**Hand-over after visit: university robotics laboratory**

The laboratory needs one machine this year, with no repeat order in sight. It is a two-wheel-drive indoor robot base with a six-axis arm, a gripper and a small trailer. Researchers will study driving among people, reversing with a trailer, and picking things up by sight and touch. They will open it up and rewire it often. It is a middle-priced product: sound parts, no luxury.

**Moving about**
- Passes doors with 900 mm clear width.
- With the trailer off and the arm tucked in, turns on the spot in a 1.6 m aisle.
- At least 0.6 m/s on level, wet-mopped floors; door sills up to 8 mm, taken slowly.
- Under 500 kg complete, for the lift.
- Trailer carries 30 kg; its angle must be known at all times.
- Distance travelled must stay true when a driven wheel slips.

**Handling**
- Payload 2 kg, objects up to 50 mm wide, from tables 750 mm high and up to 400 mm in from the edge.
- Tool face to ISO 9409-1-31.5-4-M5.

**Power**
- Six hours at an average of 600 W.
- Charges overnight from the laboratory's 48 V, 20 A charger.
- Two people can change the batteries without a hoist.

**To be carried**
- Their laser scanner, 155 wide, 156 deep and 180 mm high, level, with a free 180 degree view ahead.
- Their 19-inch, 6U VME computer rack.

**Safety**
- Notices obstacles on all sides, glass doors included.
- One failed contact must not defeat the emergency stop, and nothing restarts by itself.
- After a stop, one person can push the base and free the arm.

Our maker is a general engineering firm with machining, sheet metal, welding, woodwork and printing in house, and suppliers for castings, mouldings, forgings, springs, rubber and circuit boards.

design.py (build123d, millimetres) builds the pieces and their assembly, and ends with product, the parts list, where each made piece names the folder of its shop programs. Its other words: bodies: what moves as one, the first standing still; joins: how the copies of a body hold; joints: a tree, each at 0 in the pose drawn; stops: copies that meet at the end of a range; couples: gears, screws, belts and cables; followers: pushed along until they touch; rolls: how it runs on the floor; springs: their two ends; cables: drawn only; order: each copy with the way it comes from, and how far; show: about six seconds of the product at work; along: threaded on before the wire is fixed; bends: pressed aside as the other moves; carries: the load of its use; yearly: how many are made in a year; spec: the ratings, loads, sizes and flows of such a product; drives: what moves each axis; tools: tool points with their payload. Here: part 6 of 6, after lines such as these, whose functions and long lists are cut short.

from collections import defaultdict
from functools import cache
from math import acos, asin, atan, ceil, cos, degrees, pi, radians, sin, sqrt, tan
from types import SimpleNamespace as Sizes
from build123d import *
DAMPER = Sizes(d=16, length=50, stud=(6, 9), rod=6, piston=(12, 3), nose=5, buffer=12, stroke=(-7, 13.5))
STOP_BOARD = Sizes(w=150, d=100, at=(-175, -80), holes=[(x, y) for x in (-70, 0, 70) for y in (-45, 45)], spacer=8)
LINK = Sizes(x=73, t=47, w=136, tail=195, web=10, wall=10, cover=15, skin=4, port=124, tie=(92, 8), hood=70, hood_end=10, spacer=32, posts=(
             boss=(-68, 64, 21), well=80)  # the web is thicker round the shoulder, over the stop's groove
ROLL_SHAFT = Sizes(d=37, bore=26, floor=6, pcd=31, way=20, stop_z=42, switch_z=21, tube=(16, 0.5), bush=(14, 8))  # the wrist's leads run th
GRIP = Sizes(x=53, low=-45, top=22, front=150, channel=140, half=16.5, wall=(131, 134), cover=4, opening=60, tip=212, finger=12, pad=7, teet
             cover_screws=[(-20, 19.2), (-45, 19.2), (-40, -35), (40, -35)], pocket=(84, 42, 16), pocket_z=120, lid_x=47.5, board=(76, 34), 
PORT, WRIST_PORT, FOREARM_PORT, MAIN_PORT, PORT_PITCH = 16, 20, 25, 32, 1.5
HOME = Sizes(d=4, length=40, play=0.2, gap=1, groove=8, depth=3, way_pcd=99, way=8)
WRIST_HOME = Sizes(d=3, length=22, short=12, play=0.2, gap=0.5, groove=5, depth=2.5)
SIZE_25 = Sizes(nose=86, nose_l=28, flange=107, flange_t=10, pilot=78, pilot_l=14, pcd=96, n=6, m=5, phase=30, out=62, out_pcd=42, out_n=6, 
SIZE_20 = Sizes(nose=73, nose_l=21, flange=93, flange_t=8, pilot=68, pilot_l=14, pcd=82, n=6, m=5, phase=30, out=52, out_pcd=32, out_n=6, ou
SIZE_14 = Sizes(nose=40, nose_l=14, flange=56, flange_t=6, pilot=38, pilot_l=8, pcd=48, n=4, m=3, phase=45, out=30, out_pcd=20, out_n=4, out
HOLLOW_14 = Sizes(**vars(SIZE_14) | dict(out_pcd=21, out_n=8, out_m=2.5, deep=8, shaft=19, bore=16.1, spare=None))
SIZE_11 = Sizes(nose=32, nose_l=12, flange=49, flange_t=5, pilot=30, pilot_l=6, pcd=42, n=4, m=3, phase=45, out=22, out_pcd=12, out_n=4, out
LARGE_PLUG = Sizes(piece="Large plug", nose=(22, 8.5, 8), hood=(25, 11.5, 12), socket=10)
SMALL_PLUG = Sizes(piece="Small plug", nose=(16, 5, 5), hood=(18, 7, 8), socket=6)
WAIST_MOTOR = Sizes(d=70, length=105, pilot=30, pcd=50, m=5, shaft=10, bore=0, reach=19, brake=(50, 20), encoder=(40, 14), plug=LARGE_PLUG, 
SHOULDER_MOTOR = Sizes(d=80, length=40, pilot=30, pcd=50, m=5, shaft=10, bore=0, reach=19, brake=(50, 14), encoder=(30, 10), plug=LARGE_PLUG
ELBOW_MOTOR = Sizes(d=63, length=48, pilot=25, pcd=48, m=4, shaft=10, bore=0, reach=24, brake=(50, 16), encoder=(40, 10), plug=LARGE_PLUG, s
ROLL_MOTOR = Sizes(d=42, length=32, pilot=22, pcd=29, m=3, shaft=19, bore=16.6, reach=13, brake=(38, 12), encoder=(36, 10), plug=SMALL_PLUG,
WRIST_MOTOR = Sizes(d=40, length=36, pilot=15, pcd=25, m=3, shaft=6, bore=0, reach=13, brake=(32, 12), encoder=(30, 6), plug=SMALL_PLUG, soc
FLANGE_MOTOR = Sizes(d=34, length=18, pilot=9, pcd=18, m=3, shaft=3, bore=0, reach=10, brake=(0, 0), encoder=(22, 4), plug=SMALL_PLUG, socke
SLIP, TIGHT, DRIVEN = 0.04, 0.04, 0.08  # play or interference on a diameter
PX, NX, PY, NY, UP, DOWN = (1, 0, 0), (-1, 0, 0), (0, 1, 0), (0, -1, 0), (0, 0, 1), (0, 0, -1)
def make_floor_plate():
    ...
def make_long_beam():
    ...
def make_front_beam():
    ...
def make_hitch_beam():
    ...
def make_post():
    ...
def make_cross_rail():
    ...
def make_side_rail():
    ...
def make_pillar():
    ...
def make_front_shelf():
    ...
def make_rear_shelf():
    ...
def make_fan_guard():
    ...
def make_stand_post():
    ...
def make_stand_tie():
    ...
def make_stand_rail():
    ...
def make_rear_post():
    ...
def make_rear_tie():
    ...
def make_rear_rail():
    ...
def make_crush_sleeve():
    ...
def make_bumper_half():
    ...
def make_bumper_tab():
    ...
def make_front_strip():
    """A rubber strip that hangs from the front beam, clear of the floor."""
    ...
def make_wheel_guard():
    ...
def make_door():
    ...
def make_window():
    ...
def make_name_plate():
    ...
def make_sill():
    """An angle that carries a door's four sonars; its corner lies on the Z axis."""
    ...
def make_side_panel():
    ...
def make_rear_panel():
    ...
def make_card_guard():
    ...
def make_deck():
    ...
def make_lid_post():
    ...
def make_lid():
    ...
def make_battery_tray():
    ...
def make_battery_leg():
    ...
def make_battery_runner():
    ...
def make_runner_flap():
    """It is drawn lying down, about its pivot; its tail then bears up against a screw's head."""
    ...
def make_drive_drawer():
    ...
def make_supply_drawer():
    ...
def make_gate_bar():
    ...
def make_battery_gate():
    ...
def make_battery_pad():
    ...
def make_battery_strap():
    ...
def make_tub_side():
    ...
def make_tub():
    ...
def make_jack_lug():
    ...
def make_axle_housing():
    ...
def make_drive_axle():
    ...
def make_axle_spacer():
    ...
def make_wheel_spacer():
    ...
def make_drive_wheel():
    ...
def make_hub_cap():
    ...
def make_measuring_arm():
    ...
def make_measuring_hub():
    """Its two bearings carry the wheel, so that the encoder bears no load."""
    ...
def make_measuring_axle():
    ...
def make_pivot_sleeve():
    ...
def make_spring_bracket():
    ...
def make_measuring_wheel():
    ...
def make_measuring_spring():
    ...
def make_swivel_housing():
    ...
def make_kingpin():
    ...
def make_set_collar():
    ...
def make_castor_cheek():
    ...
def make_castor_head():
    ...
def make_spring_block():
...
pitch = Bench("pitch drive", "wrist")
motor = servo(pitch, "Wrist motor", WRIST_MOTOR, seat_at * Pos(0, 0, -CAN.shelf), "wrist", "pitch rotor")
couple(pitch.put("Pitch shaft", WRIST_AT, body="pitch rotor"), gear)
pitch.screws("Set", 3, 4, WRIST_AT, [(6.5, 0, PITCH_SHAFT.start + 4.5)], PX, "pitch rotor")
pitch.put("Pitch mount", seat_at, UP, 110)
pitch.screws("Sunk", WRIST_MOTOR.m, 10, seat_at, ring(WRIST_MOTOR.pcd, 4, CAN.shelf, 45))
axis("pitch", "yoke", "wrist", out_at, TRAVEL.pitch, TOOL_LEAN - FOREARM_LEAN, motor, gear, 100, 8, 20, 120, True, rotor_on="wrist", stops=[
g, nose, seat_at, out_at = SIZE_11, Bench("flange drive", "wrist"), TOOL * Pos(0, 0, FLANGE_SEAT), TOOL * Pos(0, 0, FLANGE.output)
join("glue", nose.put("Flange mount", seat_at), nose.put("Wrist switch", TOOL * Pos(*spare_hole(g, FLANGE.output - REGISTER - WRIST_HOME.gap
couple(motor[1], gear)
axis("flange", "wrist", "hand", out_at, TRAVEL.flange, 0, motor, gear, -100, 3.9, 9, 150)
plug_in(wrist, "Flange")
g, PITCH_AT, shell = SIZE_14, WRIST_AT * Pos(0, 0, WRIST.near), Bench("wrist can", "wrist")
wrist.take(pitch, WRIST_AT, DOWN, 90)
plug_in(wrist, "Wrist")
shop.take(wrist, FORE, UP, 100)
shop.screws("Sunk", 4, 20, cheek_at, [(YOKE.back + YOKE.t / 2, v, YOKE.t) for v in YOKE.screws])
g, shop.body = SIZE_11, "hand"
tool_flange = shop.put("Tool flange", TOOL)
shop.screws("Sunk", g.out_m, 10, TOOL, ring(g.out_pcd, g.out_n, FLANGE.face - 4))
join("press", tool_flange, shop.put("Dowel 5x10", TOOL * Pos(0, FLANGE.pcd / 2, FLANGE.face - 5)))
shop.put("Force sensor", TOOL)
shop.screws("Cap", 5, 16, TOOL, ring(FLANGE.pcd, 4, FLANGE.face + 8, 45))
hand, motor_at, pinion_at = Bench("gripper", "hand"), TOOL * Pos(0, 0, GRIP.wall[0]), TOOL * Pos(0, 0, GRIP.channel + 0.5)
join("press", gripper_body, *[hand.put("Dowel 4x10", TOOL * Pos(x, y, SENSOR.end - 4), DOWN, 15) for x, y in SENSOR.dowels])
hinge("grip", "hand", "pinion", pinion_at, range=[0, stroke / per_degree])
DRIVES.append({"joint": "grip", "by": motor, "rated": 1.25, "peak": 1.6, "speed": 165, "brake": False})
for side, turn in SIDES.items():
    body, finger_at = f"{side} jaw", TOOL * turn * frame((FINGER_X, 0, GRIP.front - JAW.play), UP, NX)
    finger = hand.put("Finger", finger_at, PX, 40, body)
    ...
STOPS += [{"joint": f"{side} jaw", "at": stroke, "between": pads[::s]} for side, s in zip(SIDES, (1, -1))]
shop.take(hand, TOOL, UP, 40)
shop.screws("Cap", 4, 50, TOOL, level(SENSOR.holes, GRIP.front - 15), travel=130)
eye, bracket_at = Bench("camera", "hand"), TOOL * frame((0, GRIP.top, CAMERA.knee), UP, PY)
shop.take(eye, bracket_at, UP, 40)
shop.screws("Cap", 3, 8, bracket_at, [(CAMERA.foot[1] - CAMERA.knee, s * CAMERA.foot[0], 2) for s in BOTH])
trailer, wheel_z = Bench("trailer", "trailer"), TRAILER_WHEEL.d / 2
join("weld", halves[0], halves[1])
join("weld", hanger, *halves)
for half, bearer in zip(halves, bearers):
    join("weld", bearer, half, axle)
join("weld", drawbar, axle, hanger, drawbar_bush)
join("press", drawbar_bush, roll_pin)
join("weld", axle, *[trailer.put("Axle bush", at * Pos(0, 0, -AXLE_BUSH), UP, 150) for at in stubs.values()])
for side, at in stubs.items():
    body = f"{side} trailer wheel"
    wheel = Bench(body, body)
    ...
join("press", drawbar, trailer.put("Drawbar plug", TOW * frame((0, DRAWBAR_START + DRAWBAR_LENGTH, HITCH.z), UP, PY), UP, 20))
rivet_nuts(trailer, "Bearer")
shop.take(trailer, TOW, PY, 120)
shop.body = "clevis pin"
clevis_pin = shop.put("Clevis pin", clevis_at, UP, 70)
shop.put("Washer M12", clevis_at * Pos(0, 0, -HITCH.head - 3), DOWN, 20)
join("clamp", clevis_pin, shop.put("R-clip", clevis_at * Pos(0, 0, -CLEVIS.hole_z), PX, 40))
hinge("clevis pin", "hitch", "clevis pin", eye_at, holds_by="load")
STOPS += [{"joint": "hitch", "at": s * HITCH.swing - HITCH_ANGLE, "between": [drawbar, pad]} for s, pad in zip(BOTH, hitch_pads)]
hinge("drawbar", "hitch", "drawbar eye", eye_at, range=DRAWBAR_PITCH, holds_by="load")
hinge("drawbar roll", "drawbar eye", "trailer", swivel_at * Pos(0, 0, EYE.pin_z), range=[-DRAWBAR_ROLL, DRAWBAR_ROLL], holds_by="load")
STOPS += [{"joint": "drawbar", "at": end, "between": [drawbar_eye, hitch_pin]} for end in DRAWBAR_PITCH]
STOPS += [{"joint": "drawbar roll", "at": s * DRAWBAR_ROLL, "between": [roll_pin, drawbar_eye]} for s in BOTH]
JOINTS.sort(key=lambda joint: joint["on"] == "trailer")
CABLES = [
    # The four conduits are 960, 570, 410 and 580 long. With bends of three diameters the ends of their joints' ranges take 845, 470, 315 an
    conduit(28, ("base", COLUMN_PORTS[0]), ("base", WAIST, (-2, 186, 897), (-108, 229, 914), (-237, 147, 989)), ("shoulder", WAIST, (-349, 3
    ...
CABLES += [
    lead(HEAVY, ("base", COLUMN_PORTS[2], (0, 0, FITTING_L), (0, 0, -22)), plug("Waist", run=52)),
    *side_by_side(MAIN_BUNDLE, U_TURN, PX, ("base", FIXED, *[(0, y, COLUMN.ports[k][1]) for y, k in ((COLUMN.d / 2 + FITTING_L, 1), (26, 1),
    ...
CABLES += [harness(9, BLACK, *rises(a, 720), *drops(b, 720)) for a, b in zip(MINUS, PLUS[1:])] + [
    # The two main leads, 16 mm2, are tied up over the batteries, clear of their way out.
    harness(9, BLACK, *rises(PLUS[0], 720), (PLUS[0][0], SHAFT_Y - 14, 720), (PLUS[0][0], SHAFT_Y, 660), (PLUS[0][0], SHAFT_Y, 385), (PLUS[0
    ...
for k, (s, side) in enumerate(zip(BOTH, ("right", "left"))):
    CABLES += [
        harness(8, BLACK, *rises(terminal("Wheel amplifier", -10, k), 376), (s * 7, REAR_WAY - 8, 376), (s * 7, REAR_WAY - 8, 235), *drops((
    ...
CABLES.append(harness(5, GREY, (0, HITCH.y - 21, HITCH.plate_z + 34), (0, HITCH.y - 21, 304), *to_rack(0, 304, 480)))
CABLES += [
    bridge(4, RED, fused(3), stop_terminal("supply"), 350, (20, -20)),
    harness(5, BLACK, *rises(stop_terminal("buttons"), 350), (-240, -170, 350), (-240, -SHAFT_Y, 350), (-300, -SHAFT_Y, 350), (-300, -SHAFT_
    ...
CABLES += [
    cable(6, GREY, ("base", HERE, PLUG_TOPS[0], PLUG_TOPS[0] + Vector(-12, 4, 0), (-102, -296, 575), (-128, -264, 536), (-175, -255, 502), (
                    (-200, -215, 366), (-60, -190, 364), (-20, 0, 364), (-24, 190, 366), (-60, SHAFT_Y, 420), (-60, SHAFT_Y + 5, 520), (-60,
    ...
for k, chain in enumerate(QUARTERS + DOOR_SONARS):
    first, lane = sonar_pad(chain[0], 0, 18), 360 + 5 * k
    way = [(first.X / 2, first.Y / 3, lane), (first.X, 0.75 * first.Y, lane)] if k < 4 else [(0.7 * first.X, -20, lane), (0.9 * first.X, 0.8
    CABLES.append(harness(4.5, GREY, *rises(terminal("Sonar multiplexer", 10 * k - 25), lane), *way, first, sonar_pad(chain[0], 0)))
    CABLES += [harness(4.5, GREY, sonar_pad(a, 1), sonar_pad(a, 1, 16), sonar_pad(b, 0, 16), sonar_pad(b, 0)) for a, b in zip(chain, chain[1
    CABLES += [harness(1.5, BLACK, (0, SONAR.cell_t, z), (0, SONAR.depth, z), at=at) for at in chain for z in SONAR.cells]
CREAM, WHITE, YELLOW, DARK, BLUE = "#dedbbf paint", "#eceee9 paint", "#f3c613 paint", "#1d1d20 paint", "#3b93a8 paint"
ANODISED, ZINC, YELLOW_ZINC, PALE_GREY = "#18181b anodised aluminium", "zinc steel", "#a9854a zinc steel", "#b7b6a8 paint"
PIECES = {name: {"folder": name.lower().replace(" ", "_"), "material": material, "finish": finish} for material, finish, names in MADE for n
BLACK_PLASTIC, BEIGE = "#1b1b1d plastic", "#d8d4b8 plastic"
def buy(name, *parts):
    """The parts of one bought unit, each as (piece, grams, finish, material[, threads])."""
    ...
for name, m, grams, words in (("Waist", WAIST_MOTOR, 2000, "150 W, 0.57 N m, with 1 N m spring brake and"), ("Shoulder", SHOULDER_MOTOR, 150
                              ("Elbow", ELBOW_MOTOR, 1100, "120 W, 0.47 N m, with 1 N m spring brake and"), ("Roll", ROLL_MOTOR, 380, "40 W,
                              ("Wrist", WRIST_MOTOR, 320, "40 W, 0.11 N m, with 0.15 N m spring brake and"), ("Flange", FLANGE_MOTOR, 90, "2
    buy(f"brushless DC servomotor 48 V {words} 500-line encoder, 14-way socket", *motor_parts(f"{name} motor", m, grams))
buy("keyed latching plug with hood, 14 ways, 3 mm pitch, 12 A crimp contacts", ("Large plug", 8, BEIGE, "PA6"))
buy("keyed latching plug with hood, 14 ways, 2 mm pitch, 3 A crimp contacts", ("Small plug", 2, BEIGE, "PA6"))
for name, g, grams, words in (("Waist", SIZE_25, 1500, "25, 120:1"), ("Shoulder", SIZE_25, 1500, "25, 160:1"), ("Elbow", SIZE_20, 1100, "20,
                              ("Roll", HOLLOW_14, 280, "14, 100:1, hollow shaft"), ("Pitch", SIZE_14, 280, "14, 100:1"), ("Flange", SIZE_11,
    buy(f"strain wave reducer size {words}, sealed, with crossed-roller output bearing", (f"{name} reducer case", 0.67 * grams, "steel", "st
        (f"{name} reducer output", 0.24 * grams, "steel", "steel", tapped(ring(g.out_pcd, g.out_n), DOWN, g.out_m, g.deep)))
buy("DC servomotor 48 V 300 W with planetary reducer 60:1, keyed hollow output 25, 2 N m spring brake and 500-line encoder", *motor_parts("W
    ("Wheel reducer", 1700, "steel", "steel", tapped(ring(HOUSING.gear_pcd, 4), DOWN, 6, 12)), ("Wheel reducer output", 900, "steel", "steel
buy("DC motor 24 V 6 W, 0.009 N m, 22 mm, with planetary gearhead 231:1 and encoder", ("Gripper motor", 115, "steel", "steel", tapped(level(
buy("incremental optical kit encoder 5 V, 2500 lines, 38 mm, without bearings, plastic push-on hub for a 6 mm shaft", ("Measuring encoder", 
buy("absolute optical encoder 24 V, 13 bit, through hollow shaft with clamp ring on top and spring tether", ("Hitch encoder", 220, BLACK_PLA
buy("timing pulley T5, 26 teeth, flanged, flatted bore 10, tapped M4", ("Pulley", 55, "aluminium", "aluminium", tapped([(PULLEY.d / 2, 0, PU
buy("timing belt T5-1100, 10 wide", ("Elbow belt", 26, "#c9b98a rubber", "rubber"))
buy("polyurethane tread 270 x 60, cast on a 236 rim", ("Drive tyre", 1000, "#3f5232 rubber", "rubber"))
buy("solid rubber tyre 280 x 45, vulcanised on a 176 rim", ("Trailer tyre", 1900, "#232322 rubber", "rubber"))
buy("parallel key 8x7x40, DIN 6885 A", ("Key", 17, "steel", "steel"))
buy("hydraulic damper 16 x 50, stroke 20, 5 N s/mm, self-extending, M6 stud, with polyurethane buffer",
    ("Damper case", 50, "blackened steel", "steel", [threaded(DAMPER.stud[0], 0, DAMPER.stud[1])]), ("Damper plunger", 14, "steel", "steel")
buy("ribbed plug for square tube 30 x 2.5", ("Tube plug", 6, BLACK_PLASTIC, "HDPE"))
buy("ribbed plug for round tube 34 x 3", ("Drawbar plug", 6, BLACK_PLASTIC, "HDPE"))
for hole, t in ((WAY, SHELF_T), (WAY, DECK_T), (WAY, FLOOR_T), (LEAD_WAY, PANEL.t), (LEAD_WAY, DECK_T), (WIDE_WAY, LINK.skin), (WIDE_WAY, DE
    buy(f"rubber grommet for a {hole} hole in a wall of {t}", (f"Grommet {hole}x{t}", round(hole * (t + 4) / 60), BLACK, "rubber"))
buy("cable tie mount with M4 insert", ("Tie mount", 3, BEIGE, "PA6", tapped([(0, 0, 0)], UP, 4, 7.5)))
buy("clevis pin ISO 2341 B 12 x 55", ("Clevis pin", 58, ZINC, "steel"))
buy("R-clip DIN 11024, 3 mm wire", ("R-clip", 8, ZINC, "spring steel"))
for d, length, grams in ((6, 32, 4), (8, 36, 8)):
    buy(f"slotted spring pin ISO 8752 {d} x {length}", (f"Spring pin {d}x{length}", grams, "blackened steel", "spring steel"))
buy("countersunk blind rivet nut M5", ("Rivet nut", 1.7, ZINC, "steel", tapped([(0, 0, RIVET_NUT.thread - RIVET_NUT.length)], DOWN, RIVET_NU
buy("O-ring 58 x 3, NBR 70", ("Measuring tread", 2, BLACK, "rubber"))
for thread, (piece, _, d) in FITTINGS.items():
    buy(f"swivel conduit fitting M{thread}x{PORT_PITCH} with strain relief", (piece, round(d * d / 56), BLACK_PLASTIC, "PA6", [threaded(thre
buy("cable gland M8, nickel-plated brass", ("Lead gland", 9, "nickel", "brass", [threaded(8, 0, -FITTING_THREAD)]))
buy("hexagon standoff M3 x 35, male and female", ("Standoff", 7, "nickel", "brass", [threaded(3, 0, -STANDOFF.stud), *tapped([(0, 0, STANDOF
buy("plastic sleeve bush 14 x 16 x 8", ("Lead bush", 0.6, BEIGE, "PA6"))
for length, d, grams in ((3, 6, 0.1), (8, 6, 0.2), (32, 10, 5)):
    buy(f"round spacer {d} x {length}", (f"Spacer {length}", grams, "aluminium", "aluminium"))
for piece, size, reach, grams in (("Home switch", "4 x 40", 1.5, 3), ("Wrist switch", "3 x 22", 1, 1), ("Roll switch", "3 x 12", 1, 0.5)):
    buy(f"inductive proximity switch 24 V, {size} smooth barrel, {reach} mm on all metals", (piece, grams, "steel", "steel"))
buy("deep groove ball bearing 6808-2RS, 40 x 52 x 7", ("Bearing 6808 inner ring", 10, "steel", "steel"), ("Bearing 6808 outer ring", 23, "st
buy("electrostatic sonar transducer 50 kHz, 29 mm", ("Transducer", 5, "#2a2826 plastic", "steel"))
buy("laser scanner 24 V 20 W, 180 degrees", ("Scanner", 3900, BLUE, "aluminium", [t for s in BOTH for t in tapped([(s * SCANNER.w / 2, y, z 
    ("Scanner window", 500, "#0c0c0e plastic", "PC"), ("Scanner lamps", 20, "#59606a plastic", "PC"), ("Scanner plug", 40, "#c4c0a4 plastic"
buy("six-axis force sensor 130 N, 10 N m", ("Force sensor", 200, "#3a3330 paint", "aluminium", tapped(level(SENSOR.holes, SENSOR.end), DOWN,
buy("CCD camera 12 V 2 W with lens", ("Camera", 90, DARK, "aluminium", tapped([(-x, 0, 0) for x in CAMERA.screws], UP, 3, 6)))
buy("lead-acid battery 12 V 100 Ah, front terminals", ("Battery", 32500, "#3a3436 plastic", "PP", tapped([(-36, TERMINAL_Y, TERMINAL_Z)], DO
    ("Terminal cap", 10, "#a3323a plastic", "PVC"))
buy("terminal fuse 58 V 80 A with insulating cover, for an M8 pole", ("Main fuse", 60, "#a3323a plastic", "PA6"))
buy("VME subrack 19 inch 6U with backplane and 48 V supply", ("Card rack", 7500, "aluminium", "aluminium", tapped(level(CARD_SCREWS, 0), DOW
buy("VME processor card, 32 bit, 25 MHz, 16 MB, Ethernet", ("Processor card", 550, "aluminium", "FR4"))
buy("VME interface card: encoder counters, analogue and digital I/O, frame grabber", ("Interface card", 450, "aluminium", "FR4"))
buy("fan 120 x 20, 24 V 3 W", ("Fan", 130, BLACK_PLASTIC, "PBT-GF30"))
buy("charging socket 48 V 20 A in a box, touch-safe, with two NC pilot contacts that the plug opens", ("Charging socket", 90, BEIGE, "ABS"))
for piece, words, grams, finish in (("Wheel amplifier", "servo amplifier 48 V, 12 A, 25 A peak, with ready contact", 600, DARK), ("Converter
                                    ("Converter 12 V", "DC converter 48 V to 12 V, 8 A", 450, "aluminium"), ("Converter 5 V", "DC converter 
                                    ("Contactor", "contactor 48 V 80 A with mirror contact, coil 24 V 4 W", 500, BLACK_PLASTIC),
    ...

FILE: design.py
buy("radio Ethernet modem 12 V 5 W", ("Radio modem", 350, "#e6e3c8 plastic", "aluminium"), ("Modem lamp", 0.2, "#d8242c plastic", "PC"))
buy("arm supply unit 48 V 20 A with breaker and five 24 V brake outputs, each with a diode-coupled release input", ("Arm supply", 3000, DARK, "steel"), ("Supply face", 100, "#a39d7c paint", "aluminium"))
buy("emergency stop button, 22 mm, two NC contacts, in a box", ("Stop box", 110, BEIGE, "PC"), ("Stop button", 25, "#d8242c plastic", "PC"))
buy("signal lamp 24 V 2 W on a post", ("Beacon", 120, "aluminium", "aluminium"), ("Beacon lens", 5, "#b8323a plastic", "PC"))
buy("battery isolator switch 48 V 100 A with auxiliary contact", ("Isolator", 180, BEIGE, "PA6"), ("Isolator key", 15, BLACK_PLASTIC, "PA6"))
STANDARDS = {"Cap screw": "ISO4762", "Button screw": "ISO7380", "Sunk screw": "ISO10642", "Set screw": "ISO4026", "Tapping screw": "TAPPING", "Dowel": "ISO2338", "Washer": "ISO7089"}
for piece in PLACES:
    kind, _, size = piece.rpartition(" ")
    if kind in STANDARDS:
        bright = piece.startswith(("Button screw M5", "Button screw M6", "Cap screw M10"))
        PIECES[piece] = {"bought": f"{STANDARDS[kind]} {size}", **({"finish": ZINC} if bright else {})}
    elif piece.startswith("Bearing") and piece not in PIECES:
        PIECES[piece] = {"bought": f"BEARING {piece.split()[1]}"}
PIECES["Rivet nut"]["set"] = True
PIECES["Elbow belt"]["flexible"] = PIECES["R-clip"]["flexible"] = True

if __name__ == "__main__":
    assembly = Compound(children=[
        *[at * make_floor_plate() for at in PLACES["Floor plate"]],  # Floor plate
        *[at * make_long_beam() for at in PLACES["Long beam"]],  # Long beam
        *[at * make_front_beam() for at in PLACES["Front beam"]],  # Front beam
        *[at * make_hitch_beam() for at in PLACES["Hitch beam"]],  # Hitch beam
        *[at * make_post() for at in PLACES["Post"]],  # Post
        *[at * make_pillar() for at in PLACES["Pillar"]],  # Pillar
        *[at * make_front_shelf() for at in PLACES["Front shelf"]],  # Front shelf
        *[at * make_rear_shelf() for at in PLACES["Rear shelf"]],  # Rear shelf
        *[at * make_cross_rail() for at in PLACES["Cross rail"]],  # Cross rail
        *[at * make_side_rail() for at in PLACES["Side rail"]],  # Side rail
        *[at * make_stand_post() for at in PLACES["Stand post"]],  # Stand post
        *[at * make_stand_tie() for at in PLACES["Stand tie"]],  # Stand tie
        *[at * make_rear_post() for at in PLACES["Rear post"]],  # Rear post
        *[at * make_rear_tie() for at in PLACES["Rear tie"]],  # Rear tie
        *[at * make_stand_rail() for at in PLACES["Stand rail"]],  # Stand rail
        *[at * make_rear_rail() for at in PLACES["Rear rail"]],  # Rear rail
        *[at * make_crush_sleeve() for at in PLACES["Crush sleeve"]],  # Crush sleeve
        *[at * make_tube_plug() for at in PLACES["Tube plug"]],  # Tube plug
        *[at * make_measuring_hub() for at in PLACES["Measuring hub"]],  # Measuring hub
        *[at * make_measuring_axle() for at in PLACES["Measuring axle"]],  # Measuring axle
        *[at * make_measuring_encoder() for at in PLACES["Measuring encoder"]],  # Measuring encoder
        *[at * make_code_wheel() for at in PLACES["Code wheel"]],  # Code wheel
        *[at * make_measuring_arm() for at in PLACES["Measuring arm"]],  # Measuring arm
        *[at * make_measuring_wheel() for at in PLACES["Measuring wheel"]],  # Measuring wheel
        *[at * make_measuring_tread() for at in PLACES["Measuring tread"]],  # Measuring tread
        *[at * make_tub_side() for at in PLACES["Tub side"]],  # Tub side
        *[at * make_pivot_sleeve() for at in PLACES["Pivot sleeve"]],  # Pivot sleeve
        *[at * make_measuring_spring() for at in PLACES["Measuring spring"]],  # Measuring spring
        *[at * make_spring_bracket() for at in PLACES["Spring bracket"]],  # Spring bracket
        *[at * make_jack_lug() for at in PLACES["Jack lug"]],  # Jack lug
        *[at * make_wheel_reducer() for at in PLACES["Wheel reducer"]],  # Wheel reducer
        *[at * make_wheel_reducer_output() for at in PLACES["Wheel reducer output"]],  # Wheel reducer output
        *[at * make_stator(WHEEL_MOTOR) for at in PLACES["Wheel motor stator"]],  # Wheel motor stator
        *[at * make_rotor(WHEEL_MOTOR) for at in PLACES["Wheel motor rotor"]],  # Wheel motor rotor
        *[at * make_brake(WHEEL_MOTOR) for at in PLACES["Wheel motor brake"]],  # Wheel motor brake
        *[at * make_encoder(WHEEL_MOTOR) for at in PLACES["Wheel motor encoder"]],  # Wheel motor encoder
        *[at * make_drive_axle() for at in PLACES["Drive axle"]],  # Drive axle
        *[at * make_key() for at in PLACES["Key"]],  # Key
        *[at * make_axle_spacer() for at in PLACES["Axle spacer"]],  # Axle spacer
        *[at * make_axle_housing() for at in PLACES["Axle housing"]],  # Axle housing
        *[at * make_wheel_spacer() for at in PLACES["Wheel spacer"]],  # Wheel spacer
        *[at * make_drive_wheel() for at in PLACES["Drive wheel"]],  # Drive wheel
        *[at * make_drive_tyre() for at in PLACES["Drive tyre"]],  # Drive tyre
        *[at * make_hub_cap() for at in PLACES["Hub cap"]],  # Hub cap
        *[at * make_tub() for at in PLACES["Tub"]],  # Tub
        *[at * make_sonar_housing() for at in PLACES["Sonar housing"]],  # Sonar housing
        *[at * make_transducer() for at in PLACES["Transducer"]],  # Transducer

        *[at * make_sonar_board() for at in PLACES["Sonar board"]],  # Sonar board
        *[at * make_battery_tray() for at in PLACES["Battery tray"]],  # Battery tray
        *[at * make_battery_leg() for at in PLACES["Battery leg"]],  # Battery leg
        *[at * make_gate_bar() for at in PLACES["Gate bar"]],  # Gate bar
        *[at * make_battery_runner() for at in PLACES["Battery runner"]],  # Battery runner
        *[at * make_runner_flap() for at in PLACES["Runner flap"]],  # Runner flap
        *[at * make_battery_pad() for at in PLACES["Battery pad"]],  # Battery pad
        *[at * make_drive_drawer() for at in PLACES["Drive drawer"]],  # Drive drawer
        *[at * make_power_unit("Wheel amplifier") for at in PLACES["Wheel amplifier"]],  # Wheel amplifier
        *[at * make_power_unit("Contactor") for at in PLACES["Contactor"]],  # Contactor
        *[at * make_stop_board() for at in PLACES["Stop board"]],  # Stop board
        *[at * make_supply_drawer() for at in PLACES["Supply drawer"]],  # Supply drawer
        *[at * make_power_unit("Converter 24 V") for at in PLACES["Converter 24 V"]],  # Converter 24 V
        *[at * make_power_unit("Converter 12 V") for at in PLACES["Converter 12 V"]],  # Converter 12 V
        *[at * make_power_unit("Converter 5 V") for at in PLACES["Converter 5 V"]],  # Converter 5 V
        *[at * make_power_unit("Rail fuses") for at in PLACES["Rail fuses"]],  # Rail fuses
        *[at * make_power_unit("Sonar multiplexer") for at in PLACES["Sonar multiplexer"]],  # Sonar multiplexer
        *[at * make_fan() for at in PLACES["Fan"]],  # Fan
        *[at * make_fan_guard() for at in PLACES["Fan guard"]],  # Fan guard
        *[at * make_rear_panel() for at in PLACES["Rear panel"]],  # Rear panel
        *[at * make_card_rack() for at in PLACES["Card rack"]],  # Card rack
        *[at * make_processor_card() for at in PLACES["Processor card"]],  # Processor card
        *[at * make_interface_card() for at in PLACES["Interface card"]],  # Interface card
        *[at * make_card_guard() for at in PLACES["Card guard"]],  # Card guard
        *[at * make_plain_unit("Isolator") for at in PLACES["Isolator"]],  # Isolator
        *[at * make_isolator_key() for at in PLACES["Isolator key"]],  # Isolator key
        *[at * make_plain_unit("Charge fuse") for at in PLACES["Charge fuse"]],  # Charge fuse
        *[at * make_plain_unit("Branch fuses") for at in PLACES["Branch fuses"]],  # Branch fuses
        *[at * make_reset_box() for at in PLACES["Reset box"]],  # Reset box
        *[at * make_side_panel() for at in PLACES["Side panel"]],  # Side panel
        *[at * make_tie_mount() for at in PLACES["Tie mount"]],  # Tie mount
        *[at * make_deck() for at in PLACES["Deck"]],  # Deck
        *[at * make_lid_post() for at in PLACES["Lid post"]],  # Lid post
        *[at * make_charging_socket() for at in PLACES["Charging socket"]],  # Charging socket
        *[at * make_arm_amplifier() for at in PLACES["Arm amplifier"]],  # Arm amplifier
        *[at * make_arm_supply() for at in PLACES["Arm supply"]],  # Arm supply
        *[at * make_supply_face() for at in PLACES["Supply face"]],  # Supply face
        *[at * make_network_unit() for at in PLACES["Network unit"]],  # Network unit
        *[at * make_plain_unit("Junction box") for at in PLACES["Junction box"]],  # Junction box
        *[at * make_stop_box() for at in PLACES["Stop box"]],  # Stop box
        *[at * make_stop_button() for at in PLACES["Stop button"]],  # Stop button
        *[at * make_brake_box() for at in PLACES["Brake box"]],  # Brake box
        *[at * make_plain_unit("Radio modem") for at in PLACES["Radio modem"]],  # Radio modem
        *[at * make_modem_lamp() for at in PLACES["Modem lamp"]],  # Modem lamp
        *[at * make_plain_unit("Beacon") for at in PLACES["Beacon"]],  # Beacon
        *[at * make_beacon_lens() for at in PLACES["Beacon lens"]],  # Beacon lens
        *[at * make_lid() for at in PLACES["Lid"]],  # Lid
        *[at * make_battery() for at in PLACES["Battery"]],  # Battery
        *[at * make_main_fuse() for at in PLACES["Main fuse"]],  # Main fuse
        *[at * make_terminal_cap() for at in PLACES["Terminal cap"]],  # Terminal cap
        *[at * make_battery_gate() for at in PLACES["Battery gate"]],  # Battery gate
        *[at * make_battery_strap() for at in PLACES["Battery strap"]],  # Battery strap
        *[at * make_sill() for at in PLACES["Sill"]],  # Sill
        *[at * make_door() for at in PLACES["Door"]],  # Door
        *[at * make_window() for at in PLACES["Window"]],  # Window
        *[at * make_name_plate() for at in PLACES["Name plate"]],  # Name plate
        *[at * make_scanner_bracket() for at in PLACES["Scanner bracket"]],  # Scanner bracket
        *[at * make_scanner() for at in PLACES["Scanner"]],  # Scanner
        *[at * make_scanner_window() for at in PLACES["Scanner window"]],  # Scanner window
        *[at * make_scanner_lamps() for at in PLACES["Scanner lamps"]],  # Scanner lamps
        *[at * make_scanner_plug() for at in PLACES["Scanner plug"]],  # Scanner plug
        *[at * make_bumper_half() for at in PLACES["Bumper half"]],  # Bumper half
        *[at * make_bumper_tab() for at in PLACES["Bumper tab"]],  # Bumper tab
        *[at * make_castor_head() for at in PLACES["Castor head"]],  # Castor head
        *[at * make_castor_cheek() for at in PLACES["Castor cheek"]],  # Castor cheek
        *[at * make_spring_block() for at in PLACES["Spring block"]],  # Spring block
        *[at * make_spring_seat() for at in PLACES["Spring seat"]],  # Spring seat
        *[at * make_damper_case() for at in PLACES["Damper case"]],  # Damper case
        *[at * make_damper_plunger() for at in PLACES["Damper plunger"]],  # Damper plunger
        *[at * make_sleeve(DAMPER.rod, DAMPER.d, DAMPER.buffer, 1) for at in PLACES["Damper buffer"]],  # Damper buffer
        *[at * make_castor_spring() for at in PLACES["Castor spring"]],  # Castor spring
        *[at * make_castor_arm() for at in PLACES["Castor arm"]],  # Castor arm
        *[at * make_pivot_bush() for at in PLACES["Pivot bush"]],  # Pivot bush
        *[at * make_castor_axle() for at in PLACES["Castor axle"]],  # Castor axle
        *[at * make_kingpin() for at in PLACES["Kingpin"]],  # Kingpin
        *[at * make_swivel_housing() for at in PLACES["Swivel housing"]],  # Swivel housing
        *[at * make_set_collar() for at in PLACES["Set collar"]],  # Set collar
        *[at * make_castor_wheel() for at in PLACES["Castor wheel"]],  # Castor wheel
        *[at * make_axle_cap() for at in PLACES["Axle cap"]],  # Axle cap
        *[at * make_hitch_pin() for at in PLACES["Hitch pin"]],  # Hitch pin
        *[at * make_hitch_plate() for at in PLACES["Hitch plate"]],  # Hitch plate
        *[at * make_hitch_post() for at in PLACES["Hitch post"]],  # Hitch post
        *[at * make_hitch_pad() for at in PLACES["Hitch pad"]],  # Hitch pad
        *[at * make_hitch_encoder() for at in PLACES["Hitch encoder"]],  # Hitch encoder
        *[at * make_hitch_encoder_hub() for at in PLACES["Hitch encoder hub"]],  # Hitch encoder hub
        *[at * make_front_strip() for at in PLACES["Front strip"]],  # Front strip
        *[at * make_wheel_guard() for at in PLACES["Wheel guard"]],  # Wheel guard
        *[at * make_arm_plate() for at in PLACES["Arm plate"]],  # Arm plate
        *[at * make_column() for at in PLACES["Column"]],  # Column
        *[at * make_arm_foot() for at in PLACES["Arm foot"]],  # Arm foot
        *[at * make_column_cap() for at in PLACES["Column cap"]],  # Column cap
        *[at * make_type_plate() for at in PLACES["Type plate"]],  # Type plate
        *[at * make_rating_plate() for at in PLACES["Rating plate"]],  # Rating plate
        *[at * make_conduit_fitting(MAIN_PORT) for at in PLACES["Main fitting"]],  # Main fitting
        *[at * make_conduit_fitting(FOREARM_PORT) for at in PLACES["Forearm fitting"]],  # Forearm fitting
        *[at * make_conduit_fitting(WRIST_PORT) for at in PLACES["Wrist fitting"]],  # Wrist fitting
        *[at * make_conduit_fitting(PORT) for at in PLACES["Conduit fitting"]],  # Conduit fitting
        *[at * make_plug(LARGE_PLUG) for at in PLACES["Large plug"]],  # Large plug
        *[at * make_plug(SMALL_PLUG) for at in PLACES["Small plug"]],  # Small plug
        *[at * make_joint_mount() for at in PLACES["Joint mount"]],  # Joint mount
        *[at * make_shoulder_mount() for at in PLACES["Shoulder mount"]],  # Shoulder mount
        *[at * make_short_buffer() for at in PLACES["Short buffer"]],  # Short buffer
        *[at * make_long_buffer() for at in PLACES["Long buffer"]],  # Long buffer
        *[at * make_home_switch(HOME.d, HOME.length) for at in PLACES["Home switch"]],  # Home switch
        *[at * make_stator(WAIST_MOTOR) for at in PLACES["Waist motor stator"]],  # Waist motor stator
        *[at * make_rotor(WAIST_MOTOR) for at in PLACES["Waist motor rotor"]],  # Waist motor rotor
        *[at * make_encoder(WAIST_MOTOR) for at in PLACES["Waist motor encoder"]],  # Waist motor encoder
        *[at * make_brake(WAIST_MOTOR) for at in PLACES["Waist motor brake"]],  # Waist motor brake
        *[at * make_gear_case(SIZE_25) for at in PLACES["Waist reducer case"]],  # Waist reducer case
        *[at * make_gear_output(SIZE_25) for at in PLACES["Waist reducer output"]],  # Waist reducer output
        *[at * make_wave_generator(SIZE_25) for at in PLACES["Waist wave generator"]],  # Waist wave generator
        *[at * make_shoulder_housing() for at in PLACES["Shoulder housing"]],  # Shoulder housing
        *[at * make_shoulder_plug() for at in PLACES["Shoulder plug"]],  # Shoulder plug
        *[at * make_stator(SHOULDER_MOTOR) for at in PLACES["Shoulder motor stator"]],  # Shoulder motor stator
        *[at * make_rotor(SHOULDER_MOTOR) for at in PLACES["Shoulder motor rotor"]],  # Shoulder motor rotor
        *[at * make_encoder(SHOULDER_MOTOR) for at in PLACES["Shoulder motor encoder"]],  # Shoulder motor encoder
        *[at * make_brake(SHOULDER_MOTOR) for at in PLACES["Shoulder motor brake"]],  # Shoulder motor brake
        *[at * make_gear_case(SIZE_25) for at in PLACES["Shoulder reducer case"]],  # Shoulder reducer case
        *[at * make_gear_output(SIZE_25) for at in PLACES["Shoulder reducer output"]],  # Shoulder reducer output
        *[at * make_wave_generator(SIZE_25) for at in PLACES["Shoulder wave generator"]],  # Shoulder wave generator
        *[at * make_shoulder_cap() for at in PLACES["Shoulder cap"]],  # Shoulder cap
        *[at * make_upper_arm() for at in PLACES["Upper arm"]],  # Upper arm
        *[at * make_elbow_collar() for at in PLACES["Elbow collar"]],  # Elbow collar
        *[at * make_gear_case(SIZE_20) for at in PLACES["Elbow reducer case"]],  # Elbow reducer case
        *[at * make_gear_output(SIZE_20) for at in PLACES["Elbow reducer output"]],  # Elbow reducer output
        *[at * make_wave_generator(SIZE_20, stub=30) for at in PLACES["Elbow wave generator"]],  # Elbow wave generator
        *[at * make_pulley() for at in PLACES["Pulley"]],  # Pulley
        *[at * make_motor_plate() for at in PLACES["Motor plate"]],  # Motor plate
        *[at * make_stator(ELBOW_MOTOR) for at in PLACES["Elbow motor stator"]],  # Elbow motor stator
        *[at * make_rotor(ELBOW_MOTOR) for at in PLACES["Elbow motor rotor"]],  # Elbow motor rotor
        *[at * make_encoder(ELBOW_MOTOR) for at in PLACES["Elbow motor encoder"]],  # Elbow motor encoder
        *[at * make_brake(ELBOW_MOTOR) for at in PLACES["Elbow motor brake"]],  # Elbow motor brake
        *[at * make_elbow_belt() for at in PLACES["Elbow belt"]],  # Elbow belt
        *[at * make_belt_cover() for at in PLACES["Belt cover"]],  # Belt cover
        *[at * make_motor_hood() for at in PLACES["Motor hood"]],  # Motor hood
        *[at * make_elbow_drum() for at in PLACES["Elbow drum"]],  # Elbow drum
        *[at * make_stator(ROLL_MOTOR) for at in PLACES["Roll motor stator"]],  # Roll motor stator
        *[at * make_rotor(ROLL_MOTOR) for at in PLACES["Roll motor rotor"]],  # Roll motor rotor
        *[at * make_encoder(ROLL_MOTOR) for at in PLACES["Roll motor encoder"]],  # Roll motor encoder
        *[at * make_brake(ROLL_MOTOR) for at in PLACES["Roll motor brake"]],  # Roll motor brake
        *[at * make_wrist_mount() for at in PLACES["Wrist mount"]],  # Wrist mount
        *[at * make_gear_case(HOLLOW_14) for at in PLACES["Roll reducer case"]],  # Roll reducer case
        *[at * make_gear_output(HOLLOW_14) for at in PLACES["Roll reducer output"]],  # Roll reducer output
        *[at * make_wave_generator(HOLLOW_14) for at in PLACES["Roll wave generator"]],  # Roll wave generator
        *[at * make_cable_tube() for at in PLACES["Cable tube"]],  # Cable tube
        *[at * make_roll_shaft() for at in PLACES["Roll shaft"]],  # Roll shaft
        *[at * make_forearm_tube() for at in PLACES["Forearm tube"]],  # Forearm tube
        *[at * make_forearm_can() for at in PLACES["Forearm can"]],  # Forearm can
        *[at * make_sleeve(ROLL_SHAFT.bush[0], ROLL_SHAFT.tube[0] + DRIVEN, ROLL_SHAFT.bush[1], 0.3) for at in PLACES["Lead bush"]],  # Lead bush
        *[at * make_lead_guide() for at in PLACES["Lead guide"]],  # Lead guide
        *[at * make_standoff() for at in PLACES["Standoff"]],  # Standoff
        *[at * make_lead_clamp() for at in PLACES["Lead clamp"]],  # Lead clamp
        *[at * make_can_cap() for at in PLACES["Can cap"]],  # Can cap
        *[at * make_home_switch(WRIST_HOME.d, WRIST_HOME.short) for at in PLACES["Roll switch"]],  # Roll switch
        *[at * make_elbow_cap() for at in PLACES["Elbow cap"]],  # Elbow cap
        *[at * make_wrist_tube() for at in PLACES["Wrist tube"]],  # Wrist tube
        *[at * make_yoke_ring() for at in PLACES["Yoke ring"]],  # Yoke ring
        *[at * make_pitch_pad() for at in PLACES["Pitch pad"]],  # Pitch pad
        *[at * make_wrist_body() for at in PLACES["Wrist body"]],  # Wrist body
        *[at * make_home_switch(WRIST_HOME.d, WRIST_HOME.length) for at in PLACES["Wrist switch"]],  # Wrist switch
        *[at * make_gear_case(SIZE_14) for at in PLACES["Pitch reducer case"]],  # Pitch reducer case
        *[at * make_gear_output(SIZE_14) for at in PLACES["Pitch reducer output"]],  # Pitch reducer output
        *[at * make_wave_generator(SIZE_14) for at in PLACES["Pitch wave generator"]],  # Pitch wave generator
        *[at * make_stator(WRIST_MOTOR) for at in PLACES["Wrist motor stator"]],  # Wrist motor stator
        *[at * make_rotor(WRIST_MOTOR) for at in PLACES["Wrist motor rotor"]],  # Wrist motor rotor
        *[at * make_encoder(WRIST_MOTOR) for at in PLACES["Wrist motor encoder"]],  # Wrist motor encoder
        *[at * make_brake(WRIST_MOTOR) for at in PLACES["Wrist motor brake"]],  # Wrist motor brake
        *[at * make_pitch_shaft() for at in PLACES["Pitch shaft"]],  # Pitch shaft
        *[at * make_pitch_mount() for at in PLACES["Pitch mount"]],  # Pitch mount
        *[at * make_wrist_can() for at in PLACES["Wrist can"]],  # Wrist can
        *[at * make_lead_gland() for at in PLACES["Lead gland"]],  # Lead gland
        *[at * make_yoke_cheek() for at in PLACES["Yoke cheek"]],  # Yoke cheek
        *[at * make_flange_mount() for at in PLACES["Flange mount"]],  # Flange mount
        *[at * make_stator(FLANGE_MOTOR) for at in PLACES["Flange motor stator"]],  # Flange motor stator

        *[at * make_rotor(FLANGE_MOTOR) for at in PLACES["Flange motor rotor"]],  # Flange motor rotor
        *[at * make_encoder(FLANGE_MOTOR) for at in PLACES["Flange motor encoder"]],  # Flange motor encoder
        *[at * make_gear_case(SIZE_11) for at in PLACES["Flange reducer case"]],  # Flange reducer case
        *[at * make_gear_output(SIZE_11) for at in PLACES["Flange reducer output"]],  # Flange reducer output
        *[at * make_wave_generator(SIZE_11) for at in PLACES["Flange wave generator"]],  # Flange wave generator
        *[at * make_tool_flange() for at in PLACES["Tool flange"]],  # Tool flange
        *[at * make_force_sensor() for at in PLACES["Force sensor"]],  # Force sensor
        *[at * make_gripper_body() for at in PLACES["Gripper body"]],  # Gripper body
        *[at * make_gripper_motor() for at in PLACES["Gripper motor"]],  # Gripper motor
        *[at * make_gripper_motor_shaft() for at in PLACES["Gripper motor shaft"]],  # Gripper motor shaft
        *[at * make_gripper_board() for at in PLACES["Gripper board"]],  # Gripper board
        *[at * make_board_cover() for at in PLACES["Board cover"]],  # Board cover
        *[at * make_pinion() for at in PLACES["Pinion"]],  # Pinion
        *[at * make_jaw() for at in PLACES["Jaw"]],  # Jaw
        *[at * make_jaw_cover() for at in PLACES["Jaw cover"]],  # Jaw cover
        *[at * make_finger() for at in PLACES["Finger"]],  # Finger
        *[at * make_finger_pad() for at in PLACES["Finger pad"]],  # Finger pad
        *[at * make_camera_bracket() for at in PLACES["Camera bracket"]],  # Camera bracket
        *[at * make_camera() for at in PLACES["Camera"]],  # Camera
        *[at * make_drawbar_hanger() for at in PLACES["Drawbar hanger"]],  # Drawbar hanger
        *[at * make_trailer_loop_half() for at in PLACES["Trailer loop half"]],  # Trailer loop half
        *[at * make_bearer() for at in PLACES["Bearer"]],  # Bearer
        *[at * make_trailer_axle() for at in PLACES["Trailer axle"]],  # Trailer axle
        *[at * make_drawbar() for at in PLACES["Drawbar"]],  # Drawbar
        *[at * make_drawbar_bush() for at in PLACES["Drawbar bush"]],  # Drawbar bush
        *[at * make_drawbar_eye() for at in PLACES["Drawbar eye"]],  # Drawbar eye
        *[at * make_axle_bush() for at in PLACES["Axle bush"]],  # Axle bush
        *[at * make_trailer_hub() for at in PLACES["Trailer hub"]],  # Trailer hub
        *[at * make_trailer_tyre() for at in PLACES["Trailer tyre"]],  # Trailer tyre
        *[at * make_trailer_pin() for at in PLACES["Trailer pin"]],  # Trailer pin
        *[at * make_drawbar_plug() for at in PLACES["Drawbar plug"]],  # Drawbar plug
        *[at * make_trailer_deck() for at in PLACES["Trailer deck"]],  # Trailer deck
        *[at * make_deck_saddle() for at in PLACES["Deck saddle"]],  # Deck saddle
        *[at * make_clevis_pin() for at in PLACES["Clevis pin"]],  # Clevis pin
        *[at * make_r_clip() for at in PLACES["R-clip"]],  # R-clip
        *[at * make_inner_ring("608") for at in PLACES["Bearing 608 inner ring"]],  # Bearing 608 inner ring
        *[at * make_outer_ring("608") for at in PLACES["Bearing 608 outer ring"]],  # Bearing 608 outer ring
        *[at * make_inner_ring("6002") for at in PLACES["Bearing 6002 inner ring"]],  # Bearing 6002 inner ring
        *[at * make_outer_ring("6002") for at in PLACES["Bearing 6002 outer ring"]],  # Bearing 6002 outer ring
        *[at * make_inner_ring("6004") for at in PLACES["Bearing 6004 inner ring"]],  # Bearing 6004 inner ring
        *[at * make_outer_ring("6004") for at in PLACES["Bearing 6004 outer ring"]],  # Bearing 6004 outer ring
        *[at * make_inner_ring("6205") for at in PLACES["Bearing 6205 inner ring"]],  # Bearing 6205 inner ring
        *[at * make_outer_ring("6205") for at in PLACES["Bearing 6205 outer ring"]],  # Bearing 6205 outer ring
        *[at * make_inner_ring("6808") for at in PLACES["Bearing 6808 inner ring"]],  # Bearing 6808 inner ring
        *[at * make_outer_ring("6808") for at in PLACES["Bearing 6808 outer ring"]],  # Bearing 6808 outer ring
        *[at * make_button_screw(3, 6) for at in PLACES["Button screw M3x6"]],  # Button screw M3x6
        *[at * make_button_screw(3, 8) for at in PLACES["Button screw M3x8"]],  # Button screw M3x8
        *[at * make_button_screw(4, 8) for at in PLACES["Button screw M4x8"]],  # Button screw M4x8
        *[at * make_button_screw(4, 16) for at in PLACES["Button screw M4x16"]],  # Button screw M4x16
        *[at * make_button_screw(4, 25) for at in PLACES["Button screw M4x25"]],  # Button screw M4x25
        *[at * make_button_screw(5, 8) for at in PLACES["Button screw M5x8"]],  # Button screw M5x8
        *[at * make_button_screw(5, 10) for at in PLACES["Button screw M5x10"]],  # Button screw M5x10
        *[at * make_button_screw(5, 12) for at in PLACES["Button screw M5x12"]],  # Button screw M5x12
        *[at * make_button_screw(5, 16) for at in PLACES["Button screw M5x16"]],  # Button screw M5x16
        *[at * make_button_screw(6, 12) for at in PLACES["Button screw M6x12"]],  # Button screw M6x12
        *[at * make_button_screw(6, 16) for at in PLACES["Button screw M6x16"]],  # Button screw M6x16
        *[at * make_button_screw(6, 20) for at in PLACES["Button screw M6x20"]],  # Button screw M6x20
        *[at * make_cap_screw(2, 6) for at in PLACES["Cap screw M2x6"]],  # Cap screw M2x6
        *[at * make_cap_screw(2.5, 8) for at in PLACES["Cap screw M2.5x8"]],  # Cap screw M2.5x8
        *[at * make_cap_screw(2.5, 12) for at in PLACES["Cap screw M2.5x12"]],  # Cap screw M2.5x12
        *[at * make_cap_screw(3, 8) for at in PLACES["Cap screw M3x8"]],  # Cap screw M3x8
        *[at * make_cap_screw(3, 10) for at in PLACES["Cap screw M3x10"]],  # Cap screw M3x10
        *[at * make_cap_screw(3, 12) for at in PLACES["Cap screw M3x12"]],  # Cap screw M3x12
        *[at * make_cap_screw(3, 14) for at in PLACES["Cap screw M3x14"]],  # Cap screw M3x14
        *[at * make_cap_screw(3, 16) for at in PLACES["Cap screw M3x16"]],  # Cap screw M3x16
        *[at * make_cap_screw(3, 20) for at in PLACES["Cap screw M3x20"]],  # Cap screw M3x20
        *[at * make_cap_screw(3, 25) for at in PLACES["Cap screw M3x25"]],  # Cap screw M3x25
        *[at * make_cap_screw(3, 30) for at in PLACES["Cap screw M3x30"]],  # Cap screw M3x30
        *[at * make_cap_screw(4, 8) for at in PLACES["Cap screw M4x8"]],  # Cap screw M4x8
        *[at * make_cap_screw(4, 20) for at in PLACES["Cap screw M4x20"]],  # Cap screw M4x20
        *[at * make_cap_screw(4, 30) for at in PLACES["Cap screw M4x30"]],  # Cap screw M4x30
        *[at * make_cap_screw(4, 50) for at in PLACES["Cap screw M4x50"]],  # Cap screw M4x50
        *[at * make_cap_screw(5, 16) for at in PLACES["Cap screw M5x16"]],  # Cap screw M5x16
        *[at * make_cap_screw(5, 20) for at in PLACES["Cap screw M5x20"]],  # Cap screw M5x20
        *[at * make_cap_screw(5, 25) for at in PLACES["Cap screw M5x25"]],  # Cap screw M5x25
        *[at * make_cap_screw(5, 45) for at in PLACES["Cap screw M5x45"]],  # Cap screw M5x45
        *[at * make_cap_screw(6, 12) for at in PLACES["Cap screw M6x12"]],  # Cap screw M6x12
        *[at * make_cap_screw(6, 16) for at in PLACES["Cap screw M6x16"]],  # Cap screw M6x16
        *[at * make_cap_screw(6, 40) for at in PLACES["Cap screw M6x40"]],  # Cap screw M6x40
        *[at * make_cap_screw(6, 70) for at in PLACES["Cap screw M6x70"]],  # Cap screw M6x70
        *[at * make_cap_screw(8, 12) for at in PLACES["Cap screw M8x12"]],  # Cap screw M8x12
        *[at * make_cap_screw(8, 20) for at in PLACES["Cap screw M8x20"]],  # Cap screw M8x20
        *[at * make_cap_screw(8, 25) for at in PLACES["Cap screw M8x25"]],  # Cap screw M8x25
        *[at * make_cap_screw(8, 40) for at in PLACES["Cap screw M8x40"]],  # Cap screw M8x40
        *[at * make_cap_screw(8, 50) for at in PLACES["Cap screw M8x50"]],  # Cap screw M8x50
        *[at * make_cap_screw(10, 25) for at in PLACES["Cap screw M10x25"]],  # Cap screw M10x25
        *[at * make_dowel(4, 10) for at in PLACES["Dowel 4x10"]],  # Dowel 4x10
        *[at * make_dowel(5, 10) for at in PLACES["Dowel 5x10"]],  # Dowel 5x10
        *[at * make_dowel(5, 12) for at in PLACES["Dowel 5x12"]],  # Dowel 5x12
        *[at * make_dowel(6, 40) for at in PLACES["Dowel 6x40"]],  # Dowel 6x40
        *[at * make_dowel(12, 36) for at in PLACES["Dowel 12x36"]],  # Dowel 12x36
        *[at * make_grommet(16, 2) for at in PLACES["Grommet 16x2"]],  # Grommet 16x2
        *[at * make_grommet(16, 6) for at in PLACES["Grommet 16x6"]],  # Grommet 16x6
        *[at * make_grommet(22, 4) for at in PLACES["Grommet 22x4"]],  # Grommet 22x4
        *[at * make_grommet(22, 6) for at in PLACES["Grommet 22x6"]],  # Grommet 22x6
        *[at * make_grommet(44, 4) for at in PLACES["Grommet 44x4"]],  # Grommet 44x4
        *[at * make_grommet(44, 6) for at in PLACES["Grommet 44x6"]],  # Grommet 44x6
        *[at * make_grommet(44, 8) for at in PLACES["Grommet 44x8"]],  # Grommet 44x8
        *[at * make_rivet_nut() for at in PLACES["Rivet nut"]],  # Rivet nut
        *[at * make_set_screw(3, 4) for at in PLACES["Set screw M3x4"]],  # Set screw M3x4
        *[at * make_set_screw(3, 6) for at in PLACES["Set screw M3x6"]],  # Set screw M3x6
        *[at * make_set_screw(4, 5) for at in PLACES["Set screw M4x5"]],  # Set screw M4x5
        *[at * make_set_screw(4, 8) for at in PLACES["Set screw M4x8"]],  # Set screw M4x8
        *[at * make_set_screw(5, 5) for at in PLACES["Set screw M5x5"]],  # Set screw M5x5
        *[at * make_set_screw(5, 6) for at in PLACES["Set screw M5x6"]],  # Set screw M5x6
        *[at * make_sleeve(3.2, 6, 3) for at in PLACES["Spacer 3"]],  # Spacer 3
        *[at * make_sleeve(3.2, 6, STOP_BOARD.spacer) for at in PLACES["Spacer 8"]],  # Spacer 8
        *[at * make_sleeve(5.3, 10, LINK.spacer) for at in PLACES["Spacer 32"]],  # Spacer 32
        *[at * make_spring_pin(6, 32) for at in PLACES["Spring pin 6x32"]],  # Spring pin 6x32
        *[at * make_spring_pin(8, 36) for at in PLACES["Spring pin 8x36"]],  # Spring pin 8x36
        *[at * make_sunk_screw(3, 8) for at in PLACES["Sunk screw M3x8"]],  # Sunk screw M3x8
        *[at * make_sunk_screw(3, 10) for at in PLACES["Sunk screw M3x10"]],  # Sunk screw M3x10
        *[at * make_sunk_screw(3, 16) for at in PLACES["Sunk screw M3x16"]],  # Sunk screw M3x16
        *[at * make_sunk_screw(4, 12) for at in PLACES["Sunk screw M4x12"]],  # Sunk screw M4x12
        *[at * make_sunk_screw(4, 16) for at in PLACES["Sunk screw M4x16"]],  # Sunk screw M4x16
        *[at * make_sunk_screw(4, 20) for at in PLACES["Sunk screw M4x20"]],  # Sunk screw M4x20
        *[at * make_sunk_screw(5, 12) for at in PLACES["Sunk screw M5x12"]],  # Sunk screw M5x12
        *[at * make_sunk_screw(5, 16) for at in PLACES["Sunk screw M5x16"]],  # Sunk screw M5x16
        *[at * make_sunk_screw(5, 20) for at in PLACES["Sunk screw M5x20"]],  # Sunk screw M5x20
        *[at * make_sunk_screw(6, 16) for at in PLACES["Sunk screw M6x16"]],  # Sunk screw M6x16
        *[at * make_sunk_screw(6, 20) for at in PLACES["Sunk screw M6x20"]],  # Sunk screw M6x20
        *[at * make_sunk_screw(8, 20) for at in PLACES["Sunk screw M8x20"]],  # Sunk screw M8x20
        *[at * make_sunk_screw(8, 25) for at in PLACES["Sunk screw M8x25"]],  # Sunk screw M8x25
        *[at * make_sunk_screw(8, 30) for at in PLACES["Sunk screw M8x30"]],  # Sunk screw M8x30
        *[at * make_tapping_screw(2.9, 9.5) for at in PLACES["Tapping screw 2.9x9.5"]],  # Tapping screw 2.9x9.5
        *[at * make_tapping_screw(4.2, 19) for at in PLACES["Tapping screw 4.2x19"]],  # Tapping screw 4.2x19
        *[at * make_sleeve(6.4, 12, 1.6) for at in PLACES["Washer M6"]],  # Washer M6
        *[at * make_sleeve(10.5, 20, 2) for at in PLACES["Washer M10"]],  # Washer M10
        *[at * make_sleeve(13, 24, 2.5) for at in PLACES["Washer M12"]],  # Washer M12
    ])

product = {
    "name": "Mobile manipulator with trailer",
    "yearly": 1,

    "pieces": PIECES,
    "bodies": BODIES,
    "joins": JOINS,
    "joints": JOINTS,  # "load" holds the sprung arms, hitch, drawbar and clevis pin: they follow the floor and the trailer
    "stops": STOPS,
    "couples": COUPLES,
    "springs": SPRINGS,
    "followers": FOLLOWERS,
    "bends": BENDS,
    "drives": DRIVES,
    "tools": [{"on": "Gripper body-1", "at": spot(TOOL, (0, 0, GRIP.tip - 11)), "payload_kg": 2}],
    "rolls": {"along": NY, "wheels": TYRES},
    # Rails: 48 V from four 12 V blocks, through the 80 A fuse on the first pole and the isolator to the branch fuses. There is no mains on board.
    #   50 A: the two contactors in series, and from them the wheel amplifiers (12 A, 25 A peak each) and, through the arm supply (20 A), the six arm amplifiers (12 A peak each).
    #   10 A: the rack's own supply. 15 A: the converters, and from them through the rail fuses 24 V 8 A (stop board with contactor coils and wheel brakes 3 A, two fans and lamp 1 A each,
    #   scanner 2 A, gripper 2 A, brake box 2 A), 12 V 8 A (network unit with radio 4 A, camera 1 A), 5 V 12 A (sonar multiplexer 7.5 A, which fuses each bus at 2 A).
    #   Each drawer's cables are plugged, and are tied with slack for its way out.
    # Charging: the socket's plus goes through its own 25 A fuse to the battery's side of the isolator, its minus to the minus bar. So the batteries charge with the isolator off,
    #   and that leaves the whole bus dead. The plug opens two pilot contacts, one in each stop channel: no drive has power while it is in.
    # Wheel motors: their amplifiers, 8 mm cable through the floor; motor encoders to the amplifiers. Measuring and hitch encoders and the isolator's auxiliary contact: the rack, which also feeds them.
    # Arm motors with their encoders and the six home switches: amplifiers 1 to 6; brakes of axes 1 to 5: the arm supply's brake outputs. Each motor has one hybrid lead with a keyed
    #   14-way plug: 8.5 mm and 12 A contacts for axes 1 to 3 (10 A peak at the shoulder), 6 mm and 3 A contacts for axes 4 to 6.
    #   All leave by the arm supply's sockets. The thinner deck run serves the waist; the thicker one holds seven leads, which pass through the column and the conduits to
    #   shoulder, elbow and roll, and through the middle of the roll drive to pitch, flange, tool and camera.
    # Gripper motor and force sensor: the gripper board, on the tool lead. Its 24 V and bus, and the camera's 12 V and video, join the thicker run at the arm supply.
    # Sonars: six bus cables from the multiplexer, each looped from board to board. Scanner: 24 V lead, and a serial lead to the rack.
    # Stop: each button opens two channels on the stop board, and the rack's watchdog their common feed; each channel drops a contactor of its own, all seven brakes close, and the rack is told.
    #   It stays off until the reset button on the rear shelf, out of the arm's reach, is pressed. The wheel brakes open only while both amplifiers are ready and the rack asks,
    #   or while the second button there is held, to push the robot. Gripper and computers stay on.
    # Brake release: each of the brake box's five buttons, while held, feeds one arm brake through a diode in the arm supply. Their 24 V comes from ahead of the contactors,
    #   so one person frees an axis after a stop, with no power on any motor. The link is to be held first: shoulder and elbow sink under their weight.
    # Outside the arm a bundle is drawn as one cable, and its plugs, service loops and cable ties are left out
    "cables": CABLES,
    "order": shop.steps,
    "carries": [{"on": ["Trailer deck-1"], "newtons": 300}],
    "show": [
        {"move": {"roll": 300}, "seconds": 1.5},
        {"move": {"waist": 20, "shoulder": 35, "elbow": -30, "pitch": 45}, "seconds": 1.5},
        {"move": {"grip": 190}, "seconds": 0.7},
        {"move": {"waist": -85, "shoulder": -10, "elbow": -45, "forearm roll": 70, "pitch": 0, "flange": 90}, "seconds": 2},
        {"move": {"grip": 0, "hitch": -12, "forearm roll": 0}, "seconds": 0.8},
    ],
    "spec": {"grams": 400000, "volts": 48, "watts": 600, "run_hours": 6},
}
